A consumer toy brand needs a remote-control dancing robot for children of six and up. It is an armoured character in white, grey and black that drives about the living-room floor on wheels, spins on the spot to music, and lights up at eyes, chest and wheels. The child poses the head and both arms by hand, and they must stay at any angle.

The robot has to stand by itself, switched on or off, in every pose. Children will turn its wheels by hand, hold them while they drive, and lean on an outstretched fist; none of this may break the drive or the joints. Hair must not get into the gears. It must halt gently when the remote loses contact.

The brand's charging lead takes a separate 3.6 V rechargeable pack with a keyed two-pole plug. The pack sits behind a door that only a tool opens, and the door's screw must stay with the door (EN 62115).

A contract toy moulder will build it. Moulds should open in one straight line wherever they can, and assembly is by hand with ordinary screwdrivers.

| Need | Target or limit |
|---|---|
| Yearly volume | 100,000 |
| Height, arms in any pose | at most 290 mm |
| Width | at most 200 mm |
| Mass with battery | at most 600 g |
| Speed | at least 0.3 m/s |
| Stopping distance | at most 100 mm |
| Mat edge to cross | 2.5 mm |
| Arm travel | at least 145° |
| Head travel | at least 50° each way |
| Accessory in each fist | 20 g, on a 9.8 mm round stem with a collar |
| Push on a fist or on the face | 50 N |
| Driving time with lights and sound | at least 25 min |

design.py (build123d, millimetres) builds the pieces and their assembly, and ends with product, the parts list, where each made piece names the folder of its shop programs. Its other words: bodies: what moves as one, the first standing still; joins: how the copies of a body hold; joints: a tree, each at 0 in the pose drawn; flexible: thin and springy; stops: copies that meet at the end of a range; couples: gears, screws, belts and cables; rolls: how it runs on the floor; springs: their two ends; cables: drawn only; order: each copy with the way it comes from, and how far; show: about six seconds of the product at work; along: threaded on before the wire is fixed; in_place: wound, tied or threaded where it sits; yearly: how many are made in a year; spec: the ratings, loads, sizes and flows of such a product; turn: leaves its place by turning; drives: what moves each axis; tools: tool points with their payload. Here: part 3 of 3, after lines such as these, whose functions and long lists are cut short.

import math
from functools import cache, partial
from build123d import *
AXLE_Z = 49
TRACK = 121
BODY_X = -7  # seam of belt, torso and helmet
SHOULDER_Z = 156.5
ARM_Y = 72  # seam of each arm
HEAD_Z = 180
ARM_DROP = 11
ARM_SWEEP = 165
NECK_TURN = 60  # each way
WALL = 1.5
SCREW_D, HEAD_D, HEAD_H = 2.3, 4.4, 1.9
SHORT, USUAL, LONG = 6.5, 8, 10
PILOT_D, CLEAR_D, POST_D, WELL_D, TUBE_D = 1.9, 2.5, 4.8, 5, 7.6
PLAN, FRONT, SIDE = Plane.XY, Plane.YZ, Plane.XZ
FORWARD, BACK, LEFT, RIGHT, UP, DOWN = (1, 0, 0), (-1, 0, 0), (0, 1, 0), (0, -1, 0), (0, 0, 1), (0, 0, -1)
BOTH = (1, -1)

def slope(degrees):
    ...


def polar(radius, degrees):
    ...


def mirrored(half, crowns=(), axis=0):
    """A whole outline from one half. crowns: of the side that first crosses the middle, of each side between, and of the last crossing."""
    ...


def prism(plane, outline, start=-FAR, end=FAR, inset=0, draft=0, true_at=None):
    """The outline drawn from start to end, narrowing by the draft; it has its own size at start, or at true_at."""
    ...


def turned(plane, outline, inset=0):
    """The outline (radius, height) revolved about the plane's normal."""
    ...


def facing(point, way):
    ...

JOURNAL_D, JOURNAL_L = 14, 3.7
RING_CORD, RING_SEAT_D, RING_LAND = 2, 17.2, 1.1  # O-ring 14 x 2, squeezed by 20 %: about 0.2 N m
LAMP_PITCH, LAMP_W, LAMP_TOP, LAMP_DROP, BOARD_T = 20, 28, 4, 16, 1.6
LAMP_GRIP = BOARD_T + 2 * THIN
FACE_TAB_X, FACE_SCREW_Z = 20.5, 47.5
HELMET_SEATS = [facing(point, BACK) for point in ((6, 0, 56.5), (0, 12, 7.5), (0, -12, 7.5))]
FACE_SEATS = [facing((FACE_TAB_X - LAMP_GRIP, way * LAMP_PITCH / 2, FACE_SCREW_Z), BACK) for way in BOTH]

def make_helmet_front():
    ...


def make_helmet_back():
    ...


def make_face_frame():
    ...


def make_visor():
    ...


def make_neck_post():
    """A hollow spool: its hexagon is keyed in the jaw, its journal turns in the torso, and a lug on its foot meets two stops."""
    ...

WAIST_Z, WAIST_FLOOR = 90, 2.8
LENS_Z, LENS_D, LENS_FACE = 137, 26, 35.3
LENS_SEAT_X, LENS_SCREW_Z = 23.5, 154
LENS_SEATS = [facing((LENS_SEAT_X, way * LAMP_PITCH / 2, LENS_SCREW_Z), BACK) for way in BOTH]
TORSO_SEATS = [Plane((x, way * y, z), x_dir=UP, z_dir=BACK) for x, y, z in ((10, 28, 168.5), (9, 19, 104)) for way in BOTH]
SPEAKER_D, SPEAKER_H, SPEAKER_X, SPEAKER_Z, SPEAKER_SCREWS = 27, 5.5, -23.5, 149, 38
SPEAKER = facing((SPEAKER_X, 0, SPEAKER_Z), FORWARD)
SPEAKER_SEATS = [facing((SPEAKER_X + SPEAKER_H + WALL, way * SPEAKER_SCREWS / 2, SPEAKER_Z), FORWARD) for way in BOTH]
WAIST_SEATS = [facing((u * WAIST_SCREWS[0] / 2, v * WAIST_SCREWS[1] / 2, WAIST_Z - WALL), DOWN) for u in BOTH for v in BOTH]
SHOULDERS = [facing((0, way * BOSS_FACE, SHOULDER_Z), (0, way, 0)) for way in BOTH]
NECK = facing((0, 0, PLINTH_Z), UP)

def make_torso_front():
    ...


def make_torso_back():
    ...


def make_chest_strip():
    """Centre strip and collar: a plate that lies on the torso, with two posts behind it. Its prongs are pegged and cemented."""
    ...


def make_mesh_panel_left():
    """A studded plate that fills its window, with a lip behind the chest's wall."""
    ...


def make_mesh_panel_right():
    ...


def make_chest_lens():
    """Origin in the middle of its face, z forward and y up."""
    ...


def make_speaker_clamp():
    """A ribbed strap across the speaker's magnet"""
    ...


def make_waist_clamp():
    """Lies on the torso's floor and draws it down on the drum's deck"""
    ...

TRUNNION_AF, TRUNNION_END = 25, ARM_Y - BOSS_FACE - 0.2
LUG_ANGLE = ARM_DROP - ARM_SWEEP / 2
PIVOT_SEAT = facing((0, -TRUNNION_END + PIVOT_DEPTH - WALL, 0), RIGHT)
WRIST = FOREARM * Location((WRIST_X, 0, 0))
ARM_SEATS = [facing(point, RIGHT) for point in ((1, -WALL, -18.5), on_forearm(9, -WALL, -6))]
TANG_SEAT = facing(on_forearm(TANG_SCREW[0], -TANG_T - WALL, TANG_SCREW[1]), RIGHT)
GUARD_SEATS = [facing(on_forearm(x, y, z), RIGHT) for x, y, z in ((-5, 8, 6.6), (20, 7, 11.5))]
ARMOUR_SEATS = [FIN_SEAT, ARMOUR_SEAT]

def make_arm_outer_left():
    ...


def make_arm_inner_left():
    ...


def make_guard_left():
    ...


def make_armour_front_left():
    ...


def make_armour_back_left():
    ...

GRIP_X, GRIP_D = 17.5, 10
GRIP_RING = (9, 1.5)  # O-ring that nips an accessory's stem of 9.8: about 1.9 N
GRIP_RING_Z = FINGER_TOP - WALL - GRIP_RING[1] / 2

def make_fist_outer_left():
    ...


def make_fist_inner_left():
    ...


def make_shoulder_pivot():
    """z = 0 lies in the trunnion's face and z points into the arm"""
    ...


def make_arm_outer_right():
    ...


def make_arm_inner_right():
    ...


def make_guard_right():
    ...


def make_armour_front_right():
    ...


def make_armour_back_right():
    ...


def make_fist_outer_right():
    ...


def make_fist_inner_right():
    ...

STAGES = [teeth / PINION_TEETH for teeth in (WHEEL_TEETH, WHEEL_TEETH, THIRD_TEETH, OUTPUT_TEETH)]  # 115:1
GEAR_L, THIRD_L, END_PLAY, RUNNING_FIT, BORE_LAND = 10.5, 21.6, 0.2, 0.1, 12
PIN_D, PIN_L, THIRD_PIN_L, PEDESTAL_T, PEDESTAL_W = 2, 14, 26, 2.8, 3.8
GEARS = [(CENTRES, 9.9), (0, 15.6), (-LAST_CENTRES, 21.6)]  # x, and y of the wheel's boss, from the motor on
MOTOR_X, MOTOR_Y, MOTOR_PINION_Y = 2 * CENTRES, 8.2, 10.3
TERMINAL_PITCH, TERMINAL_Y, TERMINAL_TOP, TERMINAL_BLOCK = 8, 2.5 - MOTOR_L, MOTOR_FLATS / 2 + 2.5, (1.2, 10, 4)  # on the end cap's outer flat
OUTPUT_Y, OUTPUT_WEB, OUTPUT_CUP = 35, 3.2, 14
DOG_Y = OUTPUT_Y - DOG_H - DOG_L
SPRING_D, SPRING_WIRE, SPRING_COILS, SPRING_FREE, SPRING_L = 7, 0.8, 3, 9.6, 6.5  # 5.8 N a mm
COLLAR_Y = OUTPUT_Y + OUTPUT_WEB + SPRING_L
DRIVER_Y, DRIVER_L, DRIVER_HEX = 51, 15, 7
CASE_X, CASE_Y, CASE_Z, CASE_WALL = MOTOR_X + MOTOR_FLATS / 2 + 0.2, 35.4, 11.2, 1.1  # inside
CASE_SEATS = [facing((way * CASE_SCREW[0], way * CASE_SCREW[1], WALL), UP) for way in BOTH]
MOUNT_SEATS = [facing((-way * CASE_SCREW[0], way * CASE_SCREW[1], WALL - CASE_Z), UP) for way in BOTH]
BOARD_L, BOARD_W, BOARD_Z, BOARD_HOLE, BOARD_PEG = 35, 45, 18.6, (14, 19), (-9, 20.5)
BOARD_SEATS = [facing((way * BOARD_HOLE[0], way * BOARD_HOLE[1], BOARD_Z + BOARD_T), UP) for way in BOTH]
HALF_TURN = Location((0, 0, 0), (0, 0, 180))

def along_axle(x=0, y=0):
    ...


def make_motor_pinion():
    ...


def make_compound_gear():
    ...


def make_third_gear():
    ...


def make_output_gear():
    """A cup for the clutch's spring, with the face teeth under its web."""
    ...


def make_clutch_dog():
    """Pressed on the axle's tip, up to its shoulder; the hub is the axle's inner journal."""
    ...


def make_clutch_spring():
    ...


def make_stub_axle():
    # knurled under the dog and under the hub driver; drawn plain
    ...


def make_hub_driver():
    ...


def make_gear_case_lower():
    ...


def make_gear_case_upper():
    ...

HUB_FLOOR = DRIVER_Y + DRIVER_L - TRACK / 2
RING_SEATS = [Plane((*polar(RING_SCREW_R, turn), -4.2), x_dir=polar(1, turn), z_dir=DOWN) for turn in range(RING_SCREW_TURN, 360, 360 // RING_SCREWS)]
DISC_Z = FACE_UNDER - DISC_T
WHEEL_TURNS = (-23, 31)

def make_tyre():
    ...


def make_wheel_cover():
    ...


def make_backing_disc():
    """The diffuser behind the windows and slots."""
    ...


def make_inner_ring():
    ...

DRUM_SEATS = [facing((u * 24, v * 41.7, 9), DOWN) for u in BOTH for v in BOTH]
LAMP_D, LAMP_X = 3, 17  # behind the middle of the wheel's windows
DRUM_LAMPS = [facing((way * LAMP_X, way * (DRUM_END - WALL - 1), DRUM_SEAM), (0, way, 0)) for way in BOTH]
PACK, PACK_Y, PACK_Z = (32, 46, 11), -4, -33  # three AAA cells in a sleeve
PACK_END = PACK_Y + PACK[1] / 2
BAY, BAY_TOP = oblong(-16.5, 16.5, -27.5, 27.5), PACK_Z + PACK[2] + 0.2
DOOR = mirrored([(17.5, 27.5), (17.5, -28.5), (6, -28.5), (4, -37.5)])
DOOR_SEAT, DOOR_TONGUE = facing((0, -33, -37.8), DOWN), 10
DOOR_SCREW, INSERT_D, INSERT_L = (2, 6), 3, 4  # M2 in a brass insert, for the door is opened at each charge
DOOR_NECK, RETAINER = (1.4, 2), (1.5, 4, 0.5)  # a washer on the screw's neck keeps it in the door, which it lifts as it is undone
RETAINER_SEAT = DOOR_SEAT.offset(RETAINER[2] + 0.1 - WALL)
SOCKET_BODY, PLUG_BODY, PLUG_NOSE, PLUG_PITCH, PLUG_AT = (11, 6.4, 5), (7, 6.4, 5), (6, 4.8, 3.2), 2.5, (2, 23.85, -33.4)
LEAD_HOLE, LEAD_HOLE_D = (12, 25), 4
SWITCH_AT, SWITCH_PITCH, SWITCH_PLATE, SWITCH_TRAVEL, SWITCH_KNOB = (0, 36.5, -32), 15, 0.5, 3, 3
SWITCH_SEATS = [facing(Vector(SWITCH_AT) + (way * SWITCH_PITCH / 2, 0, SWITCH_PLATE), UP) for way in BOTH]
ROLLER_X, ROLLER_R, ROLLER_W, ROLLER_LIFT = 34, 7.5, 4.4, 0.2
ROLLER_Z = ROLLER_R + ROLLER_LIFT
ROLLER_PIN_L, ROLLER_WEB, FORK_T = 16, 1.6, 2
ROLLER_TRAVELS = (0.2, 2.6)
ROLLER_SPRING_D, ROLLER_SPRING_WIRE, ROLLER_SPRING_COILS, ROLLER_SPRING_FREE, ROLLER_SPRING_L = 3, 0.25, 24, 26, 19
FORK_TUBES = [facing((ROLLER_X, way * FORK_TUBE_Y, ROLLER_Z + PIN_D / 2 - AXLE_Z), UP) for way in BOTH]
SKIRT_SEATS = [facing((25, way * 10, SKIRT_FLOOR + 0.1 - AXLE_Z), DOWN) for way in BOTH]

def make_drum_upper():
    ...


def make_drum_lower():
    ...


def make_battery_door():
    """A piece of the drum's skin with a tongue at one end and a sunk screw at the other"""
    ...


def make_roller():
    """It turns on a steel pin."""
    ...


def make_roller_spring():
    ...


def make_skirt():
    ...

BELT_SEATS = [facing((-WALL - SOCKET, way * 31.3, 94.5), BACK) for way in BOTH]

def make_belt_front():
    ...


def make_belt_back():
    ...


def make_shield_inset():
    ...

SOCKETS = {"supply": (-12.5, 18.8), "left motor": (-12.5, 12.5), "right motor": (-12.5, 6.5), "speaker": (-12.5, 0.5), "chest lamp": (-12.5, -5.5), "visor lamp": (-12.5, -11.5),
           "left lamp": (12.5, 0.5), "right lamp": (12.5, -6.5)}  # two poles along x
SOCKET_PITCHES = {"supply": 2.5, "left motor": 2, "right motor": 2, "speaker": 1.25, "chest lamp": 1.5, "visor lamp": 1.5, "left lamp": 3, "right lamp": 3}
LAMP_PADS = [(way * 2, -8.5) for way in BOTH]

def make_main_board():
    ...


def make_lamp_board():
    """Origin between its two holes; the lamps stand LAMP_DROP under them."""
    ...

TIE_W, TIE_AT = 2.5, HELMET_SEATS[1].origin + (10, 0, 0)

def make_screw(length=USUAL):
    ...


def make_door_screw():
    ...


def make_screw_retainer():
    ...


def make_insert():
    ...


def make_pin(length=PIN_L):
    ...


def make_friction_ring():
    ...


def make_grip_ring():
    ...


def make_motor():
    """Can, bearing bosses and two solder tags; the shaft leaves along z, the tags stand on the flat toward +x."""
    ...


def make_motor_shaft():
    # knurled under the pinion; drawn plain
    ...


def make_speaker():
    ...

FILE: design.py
@cache
def make_wheel_lamp():
    with BuildPart() as lamp:
        add(turned(PLAN, [(0, 0), (1.9, 0), (1.9, 1), (LAMP_D / 2, 1), (LAMP_D / 2, 3.66, 0.43), (0, 5.16)]))
        Box(LAMP_D, 0.5, 4, align=(Align.CENTER, Align.CENTER, Align.MAX))
    return lamp.part


@cache
def make_cable_tie():
    """Drawn tight round a post, with two leads on its +y side."""
    post, leads = POST_D / 2 + 0.1, 0.9
    with BuildPart() as tie:
        for grow, mode in ((0.9, Mode.ADD), (0, Mode.SUBTRACT)):
            with BuildSketch():
                Circle(post + grow)
                with Locations((0, post)):
                    Circle(leads + 0.3 + grow)
            extrude(amount=TIE_W / 2, both=True, mode=mode)
        with Locations((-post - 2, 0)):
            Box(3, 3.5, TIE_W + 1.5)
    return tie.part


@cache
def make_battery():
    with BuildPart() as pack:
        with BuildSketch(SIDE):
            with Locations((0, PACK[2] / 2)):
                SlotOverall(PACK[0], PACK[2])
        extrude(amount=PACK[1] / 2, both=True)
    return pack.part


def plug_nose(grow):
    """Two corners are cut off as a key."""
    length, width, height = PLUG_NOSE
    return prism(FRONT, mirrored([(width / 2, -height / 2), (width / 2, height / 2 - 1), (width / 2 - 1, height / 2)]), -length - grow, 0, -grow)


@cache
def make_battery_socket():
    """On the robot's flying lead; its mouth is at the origin and opens toward x."""
    with BuildPart() as socket:
        Box(*SOCKET_BODY, align=(Align.MAX, Align.CENTER, Align.CENTER))
        add(plug_nose(0.03), mode=Mode.SUBTRACT)
    return socket.part


@cache
def make_battery_plug():
    with BuildPart() as plug:
        Box(*PLUG_BODY, align=(Align.MIN, Align.CENTER, Align.CENTER))
        add(plug_nose(0))
    return plug.part


@cache
def make_switch():
    with BuildPart() as switch:
        with BuildSketch():
            Rectangle(SWITCH_PITCH + 4.5, 5.8)
            with GridLocations(SWITCH_PITCH, 1, 2, 1):
                Circle(CLEAR_D / 2, mode=Mode.SUBTRACT)
        extrude(amount=SWITCH_PLATE)
        Box(10, 5.8, 5, align=(Align.CENTER, Align.CENTER, Align.MIN))
        with Locations(*[(x, 0, 6) for x in (-3, 0, 3)]):
            Box(0.5, 1.4, 3)
        Box(SWITCH_KNOB + SWITCH_TRAVEL, SWITCH_KNOB + 0.1, 6, mode=Mode.SUBTRACT)
    return switch.part


@cache
def make_switch_knob():
    with BuildPart() as knob:
        with Locations((0, 0, 2.95)):
            Box(SWITCH_KNOB, SWITCH_KNOB, 13, align=(Align.CENTER, Align.CENTER, Align.MAX))
    return knob.part


# ---------------------------------------------------------------- assembly
BASE, TORSO, HEAD = Location((0, 0, AXLE_Z)), Location((BODY_X, 0, 0)), Location((BODY_X, 0, HEAD_Z))
LEFT_ARM = Location((BODY_X, ARM_Y, SHOULDER_Z), (0, ARM_DROP, 0))
RIGHT_ARM = Location((BODY_X, -ARM_Y, SHOULDER_Z))
TRAINS = [BASE, BASE * HALF_TURN]  # left and right; front and rear for skirts and rollers
ROLLERS = [end * Pos(Z=ROLLER_Z - AXLE_Z) * along_axle(ROLLER_X).location for end in TRAINS]
WHEELS = [BASE * Plane((0, way * TRACK / 2, 0), x_dir=FORWARD, z_dir=(0, way, 0)).location * Rot(Z=turn) for way, turn in zip(BOTH, WHEEL_TURNS)]


def right_hand(plane):
    (x, y, z), (u, v, w) = plane.origin, plane.z_dir
    return facing((x, -y, z), (u, -v, w))


def on_arms(seats):
    return [LEFT_ARM * seat.location for seat in seats] + [RIGHT_ARM * right_hand(seat).location for seat in seats]


def on(place, seats):
    return [place * seat.location for seat in seats]


def upright(x, z):
    """Facing forward, with its own y up."""
    return Plane((x, 0, z), x_dir=LEFT, z_dir=FORWARD).location


def pivot_place(way):
    return Plane((0, -way * TRUNNION_END, 0), x_dir=(polar(1, LUG_ANGLE)[0], 0, polar(1, LUG_ANGLE)[1]), z_dir=(0, way, 0)).location


# Screws by the step in which they go in
SCREWS = {
    SHORT: {"switch": on(BASE, SWITCH_SEATS), "board": on(BASE, BOARD_SEATS), "speaker": on(TORSO, SPEAKER_SEATS), "guard": on_arms(GUARD_SEATS)},
    USUAL: {"case": on(BASE, CASE_SEATS), "mount": on(BASE, MOUNT_SEATS), "skirt": [place for end in TRAINS for place in on(end, SKIRT_SEATS)], "helmet": on(HEAD, HELMET_SEATS),
            "arm": on_arms(ARM_SEATS), "armour": on_arms(ARMOUR_SEATS), "pivot": on_arms([PIVOT_SEAT]), "torso": on(TORSO, TORSO_SEATS), "waist": on(TORSO, WAIST_SEATS),
            "drum": on(BASE, DRUM_SEATS), "belt": on(TORSO, BELT_SEATS), "ring": [place for wheel in WHEELS for place in on(wheel, RING_SEATS)],
            "hub": [wheel * Pos(Z=HUB_FLOOR + WALL) for wheel in WHEELS]},
    LONG: {"face": on(HEAD, FACE_SEATS), "lens": on(TORSO, LENS_SEATS), "tang": on_arms([TANG_SEAT])},
}


def screws(length):
    return [place * make_screw(length) for places in SCREWS[length].values() for place in places]


if __name__ == "__main__":
    assembly = Compound(children=[
        BASE * make_drum_lower(),  # Drum lower-1
        BASE * make_drum_upper(),  # Drum upper-1
        BASE * make_battery_door(),  # Battery door-1
        BASE * DOOR_SEAT.location * make_door_screw(),  # Door screw-1
        BASE * RETAINER_SEAT.location * make_screw_retainer(),  # Screw retainer-1
        BASE * DOOR_SEAT.offset(-WALL).location * make_insert(),  # Insert-1
        BASE * Pos(0, PACK_Y, PACK_Z) * make_battery(),  # Battery-1
        BASE * Pos(*PLUG_AT) * make_battery_socket(),  # Battery socket-1
        BASE * Pos(*PLUG_AT) * make_battery_plug(),  # Battery plug-1
        BASE * Pos(*SWITCH_AT) * make_switch(),  # Switch-1
        BASE * Pos(*SWITCH_AT) * Pos(X=-SWITCH_TRAVEL / 2) * make_switch_knob(),  # Switch knob-1
        *[place * make_wheel_lamp() for place in on(BASE, DRUM_LAMPS)],  # Wheel lamp
        *[Rot(Z=turn) * make_skirt() for turn in (0, 180)],  # Skirt
        *[place * make_roller() for place in ROLLERS],  # Roller
        *[place * make_roller_spring() for place in on(TRAINS[1], FORK_TUBES)],  # Roller spring
        *[place * Pos(Z=-ROLLER_PIN_L / 2) * make_pin(ROLLER_PIN_L) for place in ROLLERS],  # Roller pin
        BASE * make_gear_case_lower(),  # Gear case lower-1
        BASE * make_gear_case_upper(),  # Gear case upper-1
        *[train * along_axle(MOTOR_X, MOTOR_Y).location * make_motor() for train in TRAINS],  # Motor
        *[train * along_axle(MOTOR_X, MOTOR_Y).location * make_motor_shaft() for train in TRAINS],  # Motor shaft
        *[train * along_axle(MOTOR_X, MOTOR_PINION_Y).location * make_motor_pinion() for train in TRAINS],  # Motor pinion
        *[train * along_axle(*GEARS[0]).location * make_compound_gear() for train in TRAINS],  # Compound gear
        *[train * along_axle(*GEARS[1]).location * make_compound_gear() for train in TRAINS],  # Middle gear
        *[train * along_axle(*GEARS[2]).location * make_third_gear() for train in TRAINS],  # Third gear

        *[train * along_axle(x, y + (GEAR_L - PIN_L) / 2).location * make_pin() for train in TRAINS for x, y in GEARS[:2]],  # Gear pin
        *[train * along_axle(*GEARS[2]).location * Pos(Z=(THIRD_L - THIRD_PIN_L) / 2) * make_pin(THIRD_PIN_L) for train in TRAINS],  # Long gear pin
        *[train * along_axle(0, OUTPUT_Y).location * make_output_gear() for train in TRAINS],  # Output gear
        *[train * along_axle(0, DOG_Y).location * make_clutch_dog() for train in TRAINS],  # Clutch dog
        *[train * along_axle(0, OUTPUT_Y + OUTPUT_WEB).location * make_clutch_spring() for train in TRAINS],  # Clutch spring
        *[train * along_axle(0, DOG_Y).location * make_stub_axle() for train in TRAINS],  # Stub axle
        *[wheel * Pos(Z=DRIVER_Y - TRACK / 2) * make_hub_driver() for wheel in WHEELS],  # Hub driver
        BASE * Pos(Z=BOARD_Z) * make_main_board(),  # Main board-1
        *[wheel * make_wheel_cover() for wheel in WHEELS],  # Wheel cover
        *[wheel * Pos(Z=DISC_Z) * make_backing_disc() for wheel in WHEELS],  # Backing disc
        *[wheel * make_inner_ring() for wheel in WHEELS],  # Inner ring
        *[wheel * make_tyre() for wheel in WHEELS],  # Tyre
        TORSO * make_belt_front(),  # Belt front-1
        TORSO * make_belt_back(),  # Belt back-1
        TORSO * make_shield_inset(),  # Shield inset-1
        TORSO * make_waist_clamp(),  # Waist clamp-1
        TORSO * make_torso_front(),  # Torso front-1
        TORSO * make_torso_back(),  # Torso back-1
        TORSO * make_chest_strip(),  # Chest strip-1
        TORSO * make_mesh_panel_left(),  # Mesh panel left-1
        TORSO * make_mesh_panel_right(),  # Mesh panel right-1
        TORSO * upright(LENS_FACE, LENS_Z) * make_chest_lens(),  # Chest lens-1
        TORSO * upright(LENS_SEAT_X, LENS_SCREW_Z) * make_lamp_board(),  # Lamp board-1
        TORSO * SPEAKER.location * make_speaker(),  # Speaker-1
        TORSO * upright(SPEAKER_X + SPEAKER_H, SPEAKER_Z) * make_speaker_clamp(),  # Speaker clamp-1
        *[place * Pos(Z=-RING_LAND - RING_CORD / 2 - 0.1) * make_friction_ring() for place in on(TORSO, [*SHOULDERS, NECK])],  # Friction ring
        HEAD * make_neck_post(),  # Neck post-1
        HEAD * make_helmet_front(),  # Helmet front-1
        HEAD * make_helmet_back(),  # Helmet back-1
        HEAD * make_face_frame(),  # Face frame-1
        HEAD * make_visor(),  # Visor-1
        HEAD * upright(FACE_TAB_X - LAMP_GRIP, FACE_SCREW_Z) * make_lamp_board(),  # Lamp board-2
        HEAD * Pos(Y=TIE_AT.Y) * upright(TIE_AT.X, TIE_AT.Z) * make_cable_tie(),  # Cable tie-1
        *[arm * pivot_place(way) * make_shoulder_pivot() for arm, way in zip((LEFT_ARM, RIGHT_ARM), BOTH)],  # Shoulder pivot
        *[arm * WRIST * Pos(GRIP_X, 0, GRIP_RING_Z) * make_grip_ring() for arm in (LEFT_ARM, RIGHT_ARM)],  # Grip ring
        LEFT_ARM * make_arm_outer_left(),  # Arm outer left-1
        LEFT_ARM * make_arm_inner_left(),  # Arm inner left-1
        LEFT_ARM * make_guard_left(),  # Guard left-1
        LEFT_ARM * make_armour_front_left(),  # Armour front left-1
        LEFT_ARM * make_armour_back_left(),  # Armour back left-1
        LEFT_ARM * WRIST * make_fist_outer_left(),  # Fist outer left-1
        LEFT_ARM * WRIST * make_fist_inner_left(),  # Fist inner left-1
        RIGHT_ARM * make_arm_outer_right(),  # Arm outer right-1
        RIGHT_ARM * make_arm_inner_right(),  # Arm inner right-1
        RIGHT_ARM * make_guard_right(),  # Guard right-1
        RIGHT_ARM * make_armour_front_right(),  # Armour front right-1
        RIGHT_ARM * make_armour_back_right(),  # Armour back right-1
        RIGHT_ARM * WRIST * make_fist_outer_right(),  # Fist outer right-1
        RIGHT_ARM * WRIST * make_fist_inner_right(),  # Fist inner right-1
        *screws(SHORT),  # Short screw
        *screws(USUAL),  # Screw
        *screws(LONG),  # Long screw
    ])


# ---------------------------------------------------------------- product
WHITE, GREY, BLACK, NATURAL, SILVER = "#f0f2ea plastic", "#6a6f6f plastic", "#161618 plastic", "#f4f1e6 plastic", "#b4b8bc paint"
MOULDED = {
    ("ABS", WHITE): ["Helmet front", "Helmet back", "Neck post", "Torso front", "Torso back", "Speaker clamp", "Waist clamp", "Arm outer left", "Arm outer right", "Arm inner left",
                     "Arm inner right", "Armour front left", "Armour front right", "Armour back left", "Armour back right", "Drum upper", "Drum lower", "Battery door", "Shield inset", "Wheel cover"],
    ("ABS", GREY): ["Belt front", "Belt back", "Skirt"],
    ("ABS", "#7f8688 plastic"): ["Chest strip"],
    ("ABS", BLACK): ["Guard left", "Guard right", "Fist outer left", "Fist outer right", "Fist inner left", "Fist inner right"],
    ("PA6", BLACK): ["Gear case upper", "Gear case lower"],
    ("ABS", SILVER): ["Face frame", "Mesh panel left", "Mesh panel right"],
    ("PP", "#cfcdb4 plastic"): ["Backing disc"],  # unfilled and translucent
    ("PC", "#cdbf78 plastic"): ["Visor"],  # translucent yellow
    ("PC", "clear"): ["Chest lens"],
    ("PC", "#868d91 plastic"): ["Inner ring"],  # translucent
    ("TPE", "black rubber"): ["Tyre"],
    ("acetal (POM)", NATURAL): ["Compound gear", "Third gear", "Clutch dog", "Shoulder pivot", "Roller"],
    ("PA6", NATURAL): ["Motor pinion", "Middle gear", "Output gear", "Hub driver"],
}
MOTOR, SWITCH = "DC motor 130, 3.6 V, 8000 rpm, 0.5 A running, 1.4 A stalled, knurled shaft", "slide switch, 6 V 3 A, holes 15 apart, knob 10 long"
CONNECTOR = "keyed two-pole wire-to-wire connector, pitch 2.5, 3 A"
SIDES = ("left", "right")


def screw_names(step, share=0, shares=1):
    """The screws of a step, or one of its equal shares."""
    for name, steps in zip(("Short screw", "Screw", "Long screw"), SCREWS.values()):
        order = [key for key, places in steps.items() for _ in places]
        if step in steps:
            count = len(steps[step]) // shares
            return [f"{name}-{order.index(step) + share * count + k + 1}" for k in range(count)]


def at(place, point=(0, 0, 0)):
    return [round(v, 2) for v in (place * Location(point)).position]


def put(copies, way=None, travel=40):
    step = {"put": [copies] if isinstance(copies, str) else copies}
    return step | {"from": list(way), "travel": travel} if way else step


def group(name, *steps):
    return {"group": name, "steps": list(steps)}


def hinge(name, origin, axis, **more):
    return {"name": name, "type": "hinge", "on": "frame", "moves": name, "at": origin, "axis": list(axis), **more}


def gear_copies(k):
    """Of one train, from the motor to the axle."""
    return [f"{name}-{k + 1}" for name in ("Motor pinion", "Compound gear", "Middle gear", "Third gear", "Output gear")]


def shafts(side):
    return [f"{side} {name}" for name in ("rotor", "first gear", "second gear", "third gear", "wheel")]


def arm_copies(k):
    shells = [f"{name} {SIDES[k]}-1" for name in ("Arm outer", "Arm inner", "Guard", "Armour front", "Armour back", "Fist outer", "Fist inner")]
    return [*shells, f"Shoulder pivot-{k + 1}", f"Grip ring-{k + 1}", *(name for step in ("guard", "arm", "tang", "armour", "pivot") for name in screw_names(step, k, 2))]


def wheel_copies(k):
    return [*(f"{name}-{k + 1}" for name in ("Stub axle", "Output gear", "Clutch dog", "Clutch spring", "Hub driver", "Wheel cover", "Backing disc", "Inner ring", "Tyre")), *screw_names("ring", k, 2), *screw_names("hub", k, 2)]


def train_steps(k):
    n, out, inward, gears = k + 1, (LEFT, RIGHT)[k], (RIGHT, LEFT)[k], gear_copies(k)
    steps = [put(f"Stub axle-{n}"), put(f"Clutch spring-{n}", inward, 18), put(gears[4], inward, 15), put(f"Clutch dog-{n}", inward, 8), put(f"Hub driver-{n}", out, 12)]
    steps += [put(gears[3], (BACK, FORWARD)[k], 10), put(f"Long gear pin-{n}", inward, 30)]
    for stage in (2, 1):
        steps += [put(gears[stage], inward, 20), put(f"Gear pin-{2 * k + stage}", inward, 20)]
    return [group(f"motor {n}", put([f"Motor-{n}", f"Motor shaft-{n}"]), put(gears[0], out, 12)), group(f"train {n}", *steps, put(f"@motor {n}", inward, 20))]


def roller_steps(k, way):
    return [group(f"roller {k + 1}", put(f"Roller-{k + 1}"), put(f"Roller pin-{k + 1}", LEFT, 14)), put(f"@roller {k + 1}", DOWN, 15), put(f"Skirt-{k + 1}", way, 30)]


def arm_steps(k):
    side, out, inward = SIDES[k], (LEFT, RIGHT)[k], (RIGHT, LEFT)[k]
    ahead = [round(v, 4) for v in Plane((LEFT_ARM, RIGHT_ARM)[k]).x_dir]
    astern = [-v for v in ahead]
    return [group(f"{side} fist", put(f"Fist outer {side}-1"), put(f"Grip ring-{k + 1}", inward, 10), put(f"Fist inner {side}-1", inward, 10)),
            group(f"{side} arm", put(f"Arm outer {side}-1"), put(f"Guard {side}-1", out, 15), put(screw_names("guard", k, 2), inward, 20), put(f"@{side} fist", inward, 30),
                  put(f"Arm inner {side}-1", inward, 20), put(screw_names("arm", k, 2) + screw_names("tang", k, 2), inward, 30), put(f"Armour front {side}-1", ahead, 18),
                  put(f"Armour back {side}-1", astern, 20), put(screw_names("armour", k, 2), astern, 30), put(f"Friction ring-{k + 1}", inward, 10), put(f"Shoulder pivot-{k + 1}", inward, 15),
                  put(screw_names("pivot", k, 2), inward, 20))]


def wheel_steps(k):
    n, out, inward = k + 1, (LEFT, RIGHT)[k], (RIGHT, LEFT)[k]
    return [group(f"rim {n}", put(f"Inner ring-{n}"), put(f"Tyre-{n}", out, 15)),
            group(f"wheel {n}", put(f"Wheel cover-{n}"), put(f"Backing disc-{n}", inward, 15), put(f"@rim {n}", inward, 20), put(screw_names("ring", k, 2), inward, 15)),
            put(f"@wheel {n}", out, 30), put(screw_names("hub", k, 2), out, 20)]


def wire(d, colour, corners, fixed=None):
    """A lead through its corners, bent round each. The corners from the fixed ones on move with the head."""
    places, through = [Vector(corner) for corner in corners], []
    ways = [(b - a).normalized() for a, b in zip(places, places[1:])]
    for k, (place, before, after) in enumerate(zip(places, ways[:1] + ways, ways + ways[-1:])):
        half = before.get_angle(after) / 2
        reach = BEND * d * slope(half)
        bend = [(place - before * reach, before), (place + after * reach, after)] if reach > 0.5 else [(place, after)]
        if half > 30:
            bend.insert(1, (place + (after - before).normalized() * reach * slope(half / 2), (before + after).normalized()))
        for point, way in bend:
            through.append(["head" if fixed and k >= fixed else "frame", [round(v, 2) for v in point], [round(v, 3) for v in way]])
    return {"d": d, "finish": f"{colour} plastic", "through": through}


def leads(d, socket, rise, way, fixed=None):
    """A red and a black lead that rise from a socket of the main board; way gives the further corners of each, for 1 and -1."""
    x, y = SOCKETS[socket]
    poles = [Vector(x - sign * SOCKET_PITCHES[socket] / 2, y, AXLE_Z + BOARD_Z + BOARD_T) for sign in BOTH]
    return [wire(d, colour, [pole, pole + (0, 0, rise), *way(sign)], fixed) for pole, sign, colour in zip(poles, BOTH, ("red", "black"))]


def above(point, height):
    """Down to a tag from so far above it."""
    return [Vector(point) + (0, 0, height), point]


def bay_way(end, sign, lane):
    """From that end of the battery's connector, folded back over it in a lane under the bay's roof."""
    x, y, z = PLUG_AT
    start, fold, y = x + (PLUG_BODY[0] if end > 0 else -SOCKET_BODY[0]), end * (BAY[1][0] - 1.3), y + sign * PLUG_PITCH / 2
    return [(start, y, z), (fold, y, z), (fold, lane, BAY_LANE)]


def pack_way(sign):
    lane = PACK_END + 3 + sign * 0.75
    return [at(BASE, place) for place in (*bay_way(1, sign, lane), (-6 - sign, lane, BAY_LANE), (-10 - sign * 1.5, PACK_END, BAY_LANE))]


def flying_way(sign):
    """From the socket up through the bay's roof; the pair is knotted over the hole"""
    x, y = LEAD_HOLE[0], LEAD_HOLE[1] + sign * 0.75
    return [at(BASE, place) for place in (*bay_way(-1, sign, y), (x, y, BAY_LANE), (x, y, CASE_LANE))]


def supply_way(sign):
    """Down behind the gear case and along under it: the red lead to the switch, the black one to the battery's socket."""
    y = SOCKETS["supply"][1] + 5 + sign * 0.75
    down = [at(BASE, place) for place in ((-CASE_X - 5, y, CASE_Z + 2), (-CASE_X - 5, y, CASE_LANE))]
    return down + ([at(BASE, (-14, y, CASE_LANE)), *above(SWITCH_TAGS[0], SWITCH_RISE)] if sign > 0 else flying_way(sign)[::-1])


def motor_way(k, sign):
    y, z, out = MOTOR_Y + TERMINAL_Y, sign * TERMINAL_PITCH / 2, MOTOR_X + TERMINAL_TOP + 4.5 - sign * 0.7
    return [at(TRAINS[k], place) for place in ((23 - sign, y + sign * 0.6, 26.5), (out, y, 9.5), (out, y, z), (MOTOR_X + TERMINAL_TOP, y, z))]


def wheel_lamp_way(k, sign):
    x, y, z = at(BASE * DRUM_LAMPS[k].location, (0, 0, -4))
    return [(x - sign, BOTH[k] * 39, 78), (x - sign, BOTH[k] * 39, z), (x - sign, y, z)]


def waist_way(y, sign):
    """Through the waist, with a loop in the belly that is drawn out when the drum is opened."""
    return [(BODY_X - sign * 0.6, y, WAIST_Z - 5), *((BODY_X + x, y + sign * 0.5, WAIST_Z + z) for x, z in SERVICE_LOOP)]


def speaker_way(sign):
    return [*waist_way(3, sign), at(TORSO, (SPEAKER_X + 10, sign * 2, SPEAKER_Z - 12)), at(TORSO, (SPEAKER_X + 2.5, sign * 2, SPEAKER_Z - 10.5))]


def lamp_end(board, sign):
    return [at(board, (*LAMP_PADS[sign < 0], z)) for z in (-6, 0)]


def chest_way(sign):
    return [*waist_way(0, sign), *lamp_end(TORSO * upright(LENS_SEAT_X, LENS_SCREW_Z), sign)]


def visor_way(sign):
    """With a bow in the torso for the head's turn, and tied to a post in the helmet."""
    neck = [(BODY_X, sign * 0.6 + y, z) for y, z in ((-10, 140), (0, 166), (0, 190))]
    tie = [at(HEAD, TIE_AT + (x, sign * 0.42, z)) for x, z in ((-8.5, 7), (-3, 2.95), (4.5, 2.95), (4.5, 12))]
    return [*waist_way(-3, sign), *neck, *tie, *lamp_end(HEAD * upright(FACE_TAB_X - LAMP_GRIP, FACE_SCREW_Z), sign)]


SERVICE_LOOP = [(0, 11), (21, 11), (21, 19), (-12, 19), (-12, 27)]
SUPPLY_WIRE, POWER_WIRE, FINE_WIRE, BEND = 1.3, 1.1, 0.8, 3.4  # 24, 26 and 30 AWG; radius in diameters
BAY_LANE, CASE_LANE = BAY_TOP - 2.6, -CASE_Z - CASE_WALL - 2.6
SWITCH_TAGS = [at(BASE, Vector(SWITCH_AT) + (x, 0, 7.5)) for x in (-3, 0)]
SWITCH_RISE = AXLE_Z + CASE_LANE - SWITCH_TAGS[0][2]

product = {
    "name": "Remote-control dancing robot",
    "yearly": 100000,
    "pieces": {
        **{name: {"folder": name.lower().replace(" ", "_"), "material": material, "finish": finish} for (material, finish), names in MOULDED.items() for name in names},
        "Stub axle": {"folder": "stub_axle", "material": "steel C45", "finish": "nickel"},
        "Clutch spring": {"folder": "clutch_spring", "material": "spring steel", "finish": "steel"},
        "Roller spring": {"folder": "roller_spring", "material": "spring steel", "finish": "steel"},
        "Main board": {"folder": "main_board", "material": "FR4", "finish": "green plastic"},
        "Lamp board": {"folder": "lamp_board", "material": "FR4", "finish": "white plastic"},
        "Motor": {"bought": MOTOR, "material": "steel", "finish": "zinc steel", "grams": 16},
        "Motor shaft": {"bought": MOTOR, "material": "steel", "finish": "steel", "grams": 0.9},
        "Battery": {"bought": "NiMH battery pack 3.6 V 700 mAh, three AAA cells, with resettable fuse and flying lead", "finish": "#3a9a4a plastic", "grams": 38},
        "Battery socket": {"bought": CONNECTOR, "material": "PA6", "finish": "black plastic", "grams": 0.5},
        "Battery plug": {"bought": CONNECTOR, "material": "PA6", "finish": "black plastic", "grams": 0.5},
        "Switch": {"bought": SWITCH, "material": "steel", "finish": "zinc steel", "grams": 1},
        "Switch knob": {"bought": SWITCH, "material": "PA6", "finish": "black plastic", "grams": 0.2},
        "Speaker": {"bought": "speaker 27 mm, 16 ohm 0.5 W", "material": "steel", "finish": "zinc steel", "grams": 5},
        "Wheel lamp": {"bought": "LED 3 mm, blue, diffused, 60 degrees, 20 mA", "finish": "clear", "grams": 0.2},
        "Friction ring": {"bought": f"ORING {JOURNAL_D}x{RING_CORD}", "material": "rubber NBR", "finish": "black rubber"},
        "Grip ring": {"bought": "ORING {}x{}".format(*GRIP_RING), "material": "rubber NBR", "finish": "black rubber"},
        "Gear pin": {"bought": f"ISO2338 {PIN_D}x{PIN_L}"},
        "Long gear pin": {"bought": f"ISO2338 {PIN_D}x{THIRD_PIN_L}"},
        "Roller pin": {"bought": f"ISO2338 {PIN_D}x{ROLLER_PIN_L}"},
        "Cable tie": {"bought": f"cable tie {TIE_W} x 60", "material": "PA6", "finish": NATURAL},
        "Door screw": {"bought": f"captive pan head screw M{DOOR_SCREW[0]} x {DOOR_SCREW[1]}, neck {DOOR_NECK[0]} x {DOOR_NECK[1]}", "material": "steel", "finish": "zinc steel", "grams": 0.25,
                       "threads": [{"male": True, "d": DOOR_SCREW[0], "pitch": 0.4, "from": [0, 0, -DOOR_NECK[1]], "to": [0, 0, -DOOR_SCREW[1]]}]},
        "Screw retainer": {"bought": "nylon retaining washer for M2, {} x {} x {}".format(*RETAINER), "material": "PA6", "finish": NATURAL, "flexible": True},
        "Insert": {"bought": f"INSERT M{DOOR_SCREW[0]}x{INSERT_L}"},
        "Short screw": {"bought": f"TAPPING {SCREW_D}x{SHORT}"},
        "Screw": {"bought": f"TAPPING {SCREW_D}x{USUAL}"},
        "Long screw": {"bought": f"TAPPING {SCREW_D}x{LONG}"},
    },
    "bodies": {
        "frame": ["Drum lower-1"],
        "head": ["Helmet front-1", "Helmet back-1", "Face frame-1", "Visor-1", "Neck post-1", "Lamp board-2", "Cable tie-1", *screw_names("helmet"), *screw_names("face")],
        **{f"{side} arm": arm_copies(k) for k, side in enumerate(SIDES)},
        **{f"{side} wheel": wheel_copies(k) for k, side in enumerate(SIDES)},
        **{f"{side} rotor": [f"Motor shaft-{k + 1}", f"Motor pinion-{k + 1}"] for k, side in enumerate(SIDES)},
        **{shafts(side)[stage]: [gear_copies(k)[stage]] for k, side in enumerate(SIDES) for stage in (1, 2, 3)},
        "front roller": ["Roller-1"],
        "rear pin": ["Roller pin-2"],
        "rear roller": ["Roller-2"],
        "switch": ["Switch knob-1"],
    },
    "joins": [
        *([f"{hub}-{n}", f"{shaft}-{n}", "press"] for n in (1, 2) for hub, shaft in (
            ("Motor pinion", "Motor shaft"), ("Clutch dog", "Stub axle"), ("Hub driver", "Stub axle"), ("Tyre", "Inner ring"))),  # the tyre is stretched over its keyed rim
        *([f"Fist inner {side}-1", f"Fist outer {side}-1", "glue"] for side in SIDES),
        ["Insert-1", "Drum lower-1", "press"],  # set with heat
        *([f"Mesh panel {side}-1", "Torso front-1", "glue"] for side in SIDES),
        ["Chest strip-1", "Torso front-1", "glue"],
        ["Shield inset-1", "Belt front-1", "glue"],
        ["Battery socket-1", "Battery door-1", "rests"],
        ["Cable tie-1", "Helmet front-1", "tie"],
        *([copy, "Drum lower-1", "glue"] for copy in ("Wheel lamp-1", "Wheel lamp-2")),
    ],
    "joints": [
        *(hinge(name, at(TRAINS[k], (x, y, 0)), LEFT) for k, side in enumerate(SIDES) for name, (x, y) in zip(shafts(side), [(MOTOR_X, MOTOR_Y), *GEARS, (0, TRACK / 2)])),
        hinge("front roller", at(ROLLERS[0]), LEFT),
        {"name": "rear pin", "type": "slide", "on": "frame", "moves": "rear pin", "at": at(ROLLERS[1]), "axis": list(UP), "range": [0, ROLLER_TRAVELS[1]]},
        hinge("rear roller", at(ROLLERS[1]), LEFT, on="rear pin"),
        *(hinge(f"{side} shoulder", at(TORSO, SHOULDERS[k].origin), RIGHT, moves=f"{side} arm", range=[low, low + ARM_SWEEP], holds_by=[f"Friction ring-{k + 1}", f"Shoulder pivot-{k + 1}"])
          for k, (side, low) in enumerate(zip(SIDES, (0, -ARM_DROP)))),
        hinge("neck", at(TORSO, NECK.origin), UP, moves="head", range=[-NECK_TURN, NECK_TURN], holds_by=["Friction ring-3", "Neck post-1"]),
        {"name": "switch", "type": "slide", "on": "frame", "moves": "switch", "at": at(BASE, SWITCH_AT), "axis": list(FORWARD), "range": [0, SWITCH_TRAVEL]},
    ],
    "stops": [
        *({"joint": f"{side} shoulder", "at": end, "between": [f"Shoulder pivot-{k + 1}", "Torso back-1"]} for k, (side, low) in enumerate(zip(SIDES, (0, -ARM_DROP))) for end in (low, low + ARM_SWEEP)),
        *({"joint": "neck", "at": way * NECK_TURN, "between": ["Neck post-1", "Torso back-1"]} for way in BOTH),
        *({"joint": "rear pin", "at": end, "between": ["Roller pin-2", copy]} for end, copy in ((0, "Skirt-2"), (ROLLER_TRAVELS[1], "Drum lower-1"))),
        *({"joint": "switch", "at": end, "between": ["Switch knob-1", "Switch-1"]} for end in (0, SWITCH_TRAVEL)),
    ],
    "couples": [{"follows": shafts(side)[stage], "drive": shafts(side)[stage + 1], "ratio": -STAGES[stage], "between": gear_copies(k)[stage:stage + 2]} for k, side in enumerate(SIDES) for stage in (3, 2, 1, 0)],
    "springs": [
        *({"copy": f"Clutch spring-{k + 1}", "from": [f"{side} wheel", at(TRAINS[k], (0, COLLAR_Y - SPRING_L, 0))], "to": [f"{side} wheel", at(TRAINS[k], (0, COLLAR_Y, 0))]} for k, side in enumerate(SIDES)),
        *({"copy": f"Roller spring-{k + 1}", "from": ["rear pin", at(place)], "to": ["frame", at(place, (0, 0, ROLLER_SPRING_L))]} for k, place in enumerate(on(TRAINS[1], FORK_TUBES))),
    ],
    # 115:1 and four stages of 90 %: 0.7 mN m running at the motor, and 3.2 mN m stalled; the limit of 1 A leaves 0.16 N m at the wheel; 8000 rpm give 0.36 m/s
    "drives": [{"joint": f"{side} wheel", "by": [f"Motor-{k + 1}", f"Motor shaft-{k + 1}"], "rated": 0.05, "peak": 0.24, "speed": 415} for k, side in enumerate(SIDES)],
    "tools": [{"on": f"Fist outer {side}-1", "at": at(arm * WRIST, (GRIP_X, 0, 0)), "payload_kg": 0.02} for side, arm in zip(SIDES, (LEFT_ARM, RIGHT_ARM))],
    # the rollers hang just clear of the floor, and only the one that the robot leans on runs
    "rolls": {"along": list(FORWARD), "wheels": [[f"{side} wheel", f"Tyre-{k + 1}"] for k, side in enumerate(SIDES)] + [["front roller", "Roller-1"], ["rear roller", "Roller-2"]]},
    # Electrics
    # VBAT  3.6 V, 2.3 A peak: pack with its fuse, plug and socket (3 A), slide switch (3 A; the stop: it cuts everything), J1 (JST XH, 3 A), resettable fuse F1; 24 AWG
    # VDD   3.3 V, 30 mA: diode D1 and 100 uF on VBAT, for controller U2 (1.8 V at least); +3V0: regulator U1 on VDD, for 2.4 GHz receiver U3 (2.2 V at least)
    # Left motor: bridge Q4, Q5, Q8, Q9, shunt R6, resettable fuse F2, J2, 26 AWG pair. Right motor: Q6, Q7, Q10, Q11, R7, F3, J3, 26 AWG pair
    # U2 reads the shunts: it chops each motor at 1 A, and stops it after a second over 0.8 A; F2 and F3 (0.5 A) open if it doesn't
    # U2's timer pins (PA3 left, PB0 right) ramp each start and each stop over 0.3 s, also on a lost signal and before a reversal; only then is the motor shorted
    # Speaker, 16 ohm, 0.2 A peak: voice chip U5 (170 s of music and speech) and Q2, J4, 30 AWG pair through the waist
    # Chest lamp, 40 mA: Q1, J5, 30 AWG pair through the waist. Visor lamp: Q1, J6, 30 AWG pair through waist and neck
    # Wheel lamps, 11 mA each: Q1, J7 and J8, 30 AWG pairs. No brakes, encoders or sensors
    # each pair ends in a keyed plug that fits only the sockets of its own kind of load; the plugs are not drawn
    "cables": [
        *(wire(SUPPLY_WIRE, colour, pack_way(sign)) for colour, sign in zip(("red", "black"), BOTH)),
        wire(SUPPLY_WIRE, "red", [*flying_way(1), *above(SWITCH_TAGS[1], SWITCH_RISE)]),
        *leads(SUPPLY_WIRE, "supply", 13, supply_way),
        *(cable for k, side in enumerate(SIDES) for cable in leads(POWER_WIRE, f"{side} motor", 13.5, partial(motor_way, k))),
        *(cable for k, side in enumerate(SIDES) for cable in leads(FINE_WIRE, f"{side} lamp", 10, partial(wheel_lamp_way, k))),
        *leads(FINE_WIRE, "speaker", 9, speaker_way),
        *leads(FINE_WIRE, "chest lamp", 9, chest_way),
        *leads(FINE_WIRE, "visor lamp", 9, visor_way, fixed=5 + len(SERVICE_LOOP)),
    ],
    "order": [
        *(step for k in (0, 1) for step in train_steps(k)),
        group("gearbox", put("Gear case lower-1"), put("@train 1", UP, 25), put("@train 2", UP, 25), put("Gear case upper-1", UP, 30), put(screw_names("case"), UP, 25),
              put("Main board-1", UP, 10), put(screw_names("board"), UP, 10)),
        put("Drum lower-1"), put("Insert-1", DOWN, 12), put(["Switch-1", "Switch knob-1"], UP, 55), put(screw_names("switch"), UP, 55), put("@gearbox", UP, 30), put(screw_names("mount"), UP, 35),
        put(["Wheel lamp-1", "Wheel lamp-2"], UP, 10), put(["Roller spring-1", "Roller spring-2"], DOWN, 25),
        *(step for k, way in enumerate((FORWARD, BACK)) for step in roller_steps(k, way)),
        put(screw_names("skirt"), DOWN, 15),
        group("head", put("Helmet front-1"), put("Face frame-1", BACK, 30), put("Visor-1", BACK, 30), put("Lamp board-2", BACK, 30), put(screw_names("face"), BACK, 30), put("Neck post-1", BACK, 20),
              {"put": ["Cable tie-1"], "in_place": "tied"}, put("Helmet back-1", BACK, 20), put(screw_names("helmet"), BACK, 60), put("Friction ring-3", DOWN, 10)),
        *(step for k in (0, 1) for step in arm_steps(k)),
        group("back", put("Torso back-1"), put("Speaker-1", FORWARD, 50), put("Speaker clamp-1", FORWARD, 45), put(screw_names("speaker"), FORWARD, 50)),
        group("body", put("Torso front-1"), put("Chest strip-1", FORWARD, 35), put(["Mesh panel left-1", "Mesh panel right-1"], BACK, 35), put("Chest lens-1", BACK, 40), put("Lamp board-1", BACK, 30),
              put(screw_names("lens"), BACK, 35), put("Waist clamp-1", BACK, 15), put("@head", BACK, 40), put("@left arm", BACK, 20), put("@right arm", BACK, 20), put("@back", BACK, 30),
              put(screw_names("torso"), BACK, 55), put("Drum upper-1", DOWN, 15), put(screw_names("waist"), DOWN, 45)),
        put("@body", UP, 30), put(screw_names("drum"), DOWN, 50),
        group("belt", put("Belt front-1"), put("Shield inset-1", BACK, 50)), put("@belt", FORWARD, 50), put("Belt back-1", BACK, 40), put(screw_names("belt"), BACK, 30),
        *(step for k in (0, 1) for step in wheel_steps(k)),
        put(["Battery socket-1", "Battery plug-1"], DOWN, 15), put("Battery-1", DOWN, 25),
        group("door", put("Battery door-1"), put("Screw retainer-1", UP, 5)),
        {"put": ["@door"], "turn": {"at": at(BASE, (0, DOOR[0][1], -39)), "axis": list(FORWARD), "angle": 12}, "path": [[0, -3, -0.6], [0, 0, -15]]},
        put("Door screw-1", DOWN, 15),
    ],
    "show": [
        {"move": {"left shoulder": 100, "right shoulder": 60, "neck": 35}, "seconds": 1.2},
        {"light": True, "move": {"roll": 250}, "seconds": 1.3},
        {"move": {"left shoulder": 30, "right shoulder": 140, "neck": -35}, "seconds": 1.2},
        {"move": {"roll": 0}, "seconds": 1.3},
        {"move": {"left shoulder": 0, "right shoulder": 0, "neck": 0}, "seconds": 1},
    ],
    "spec": {"size": [None, None, 250], "grams": 475, "volts": 3.6},
}
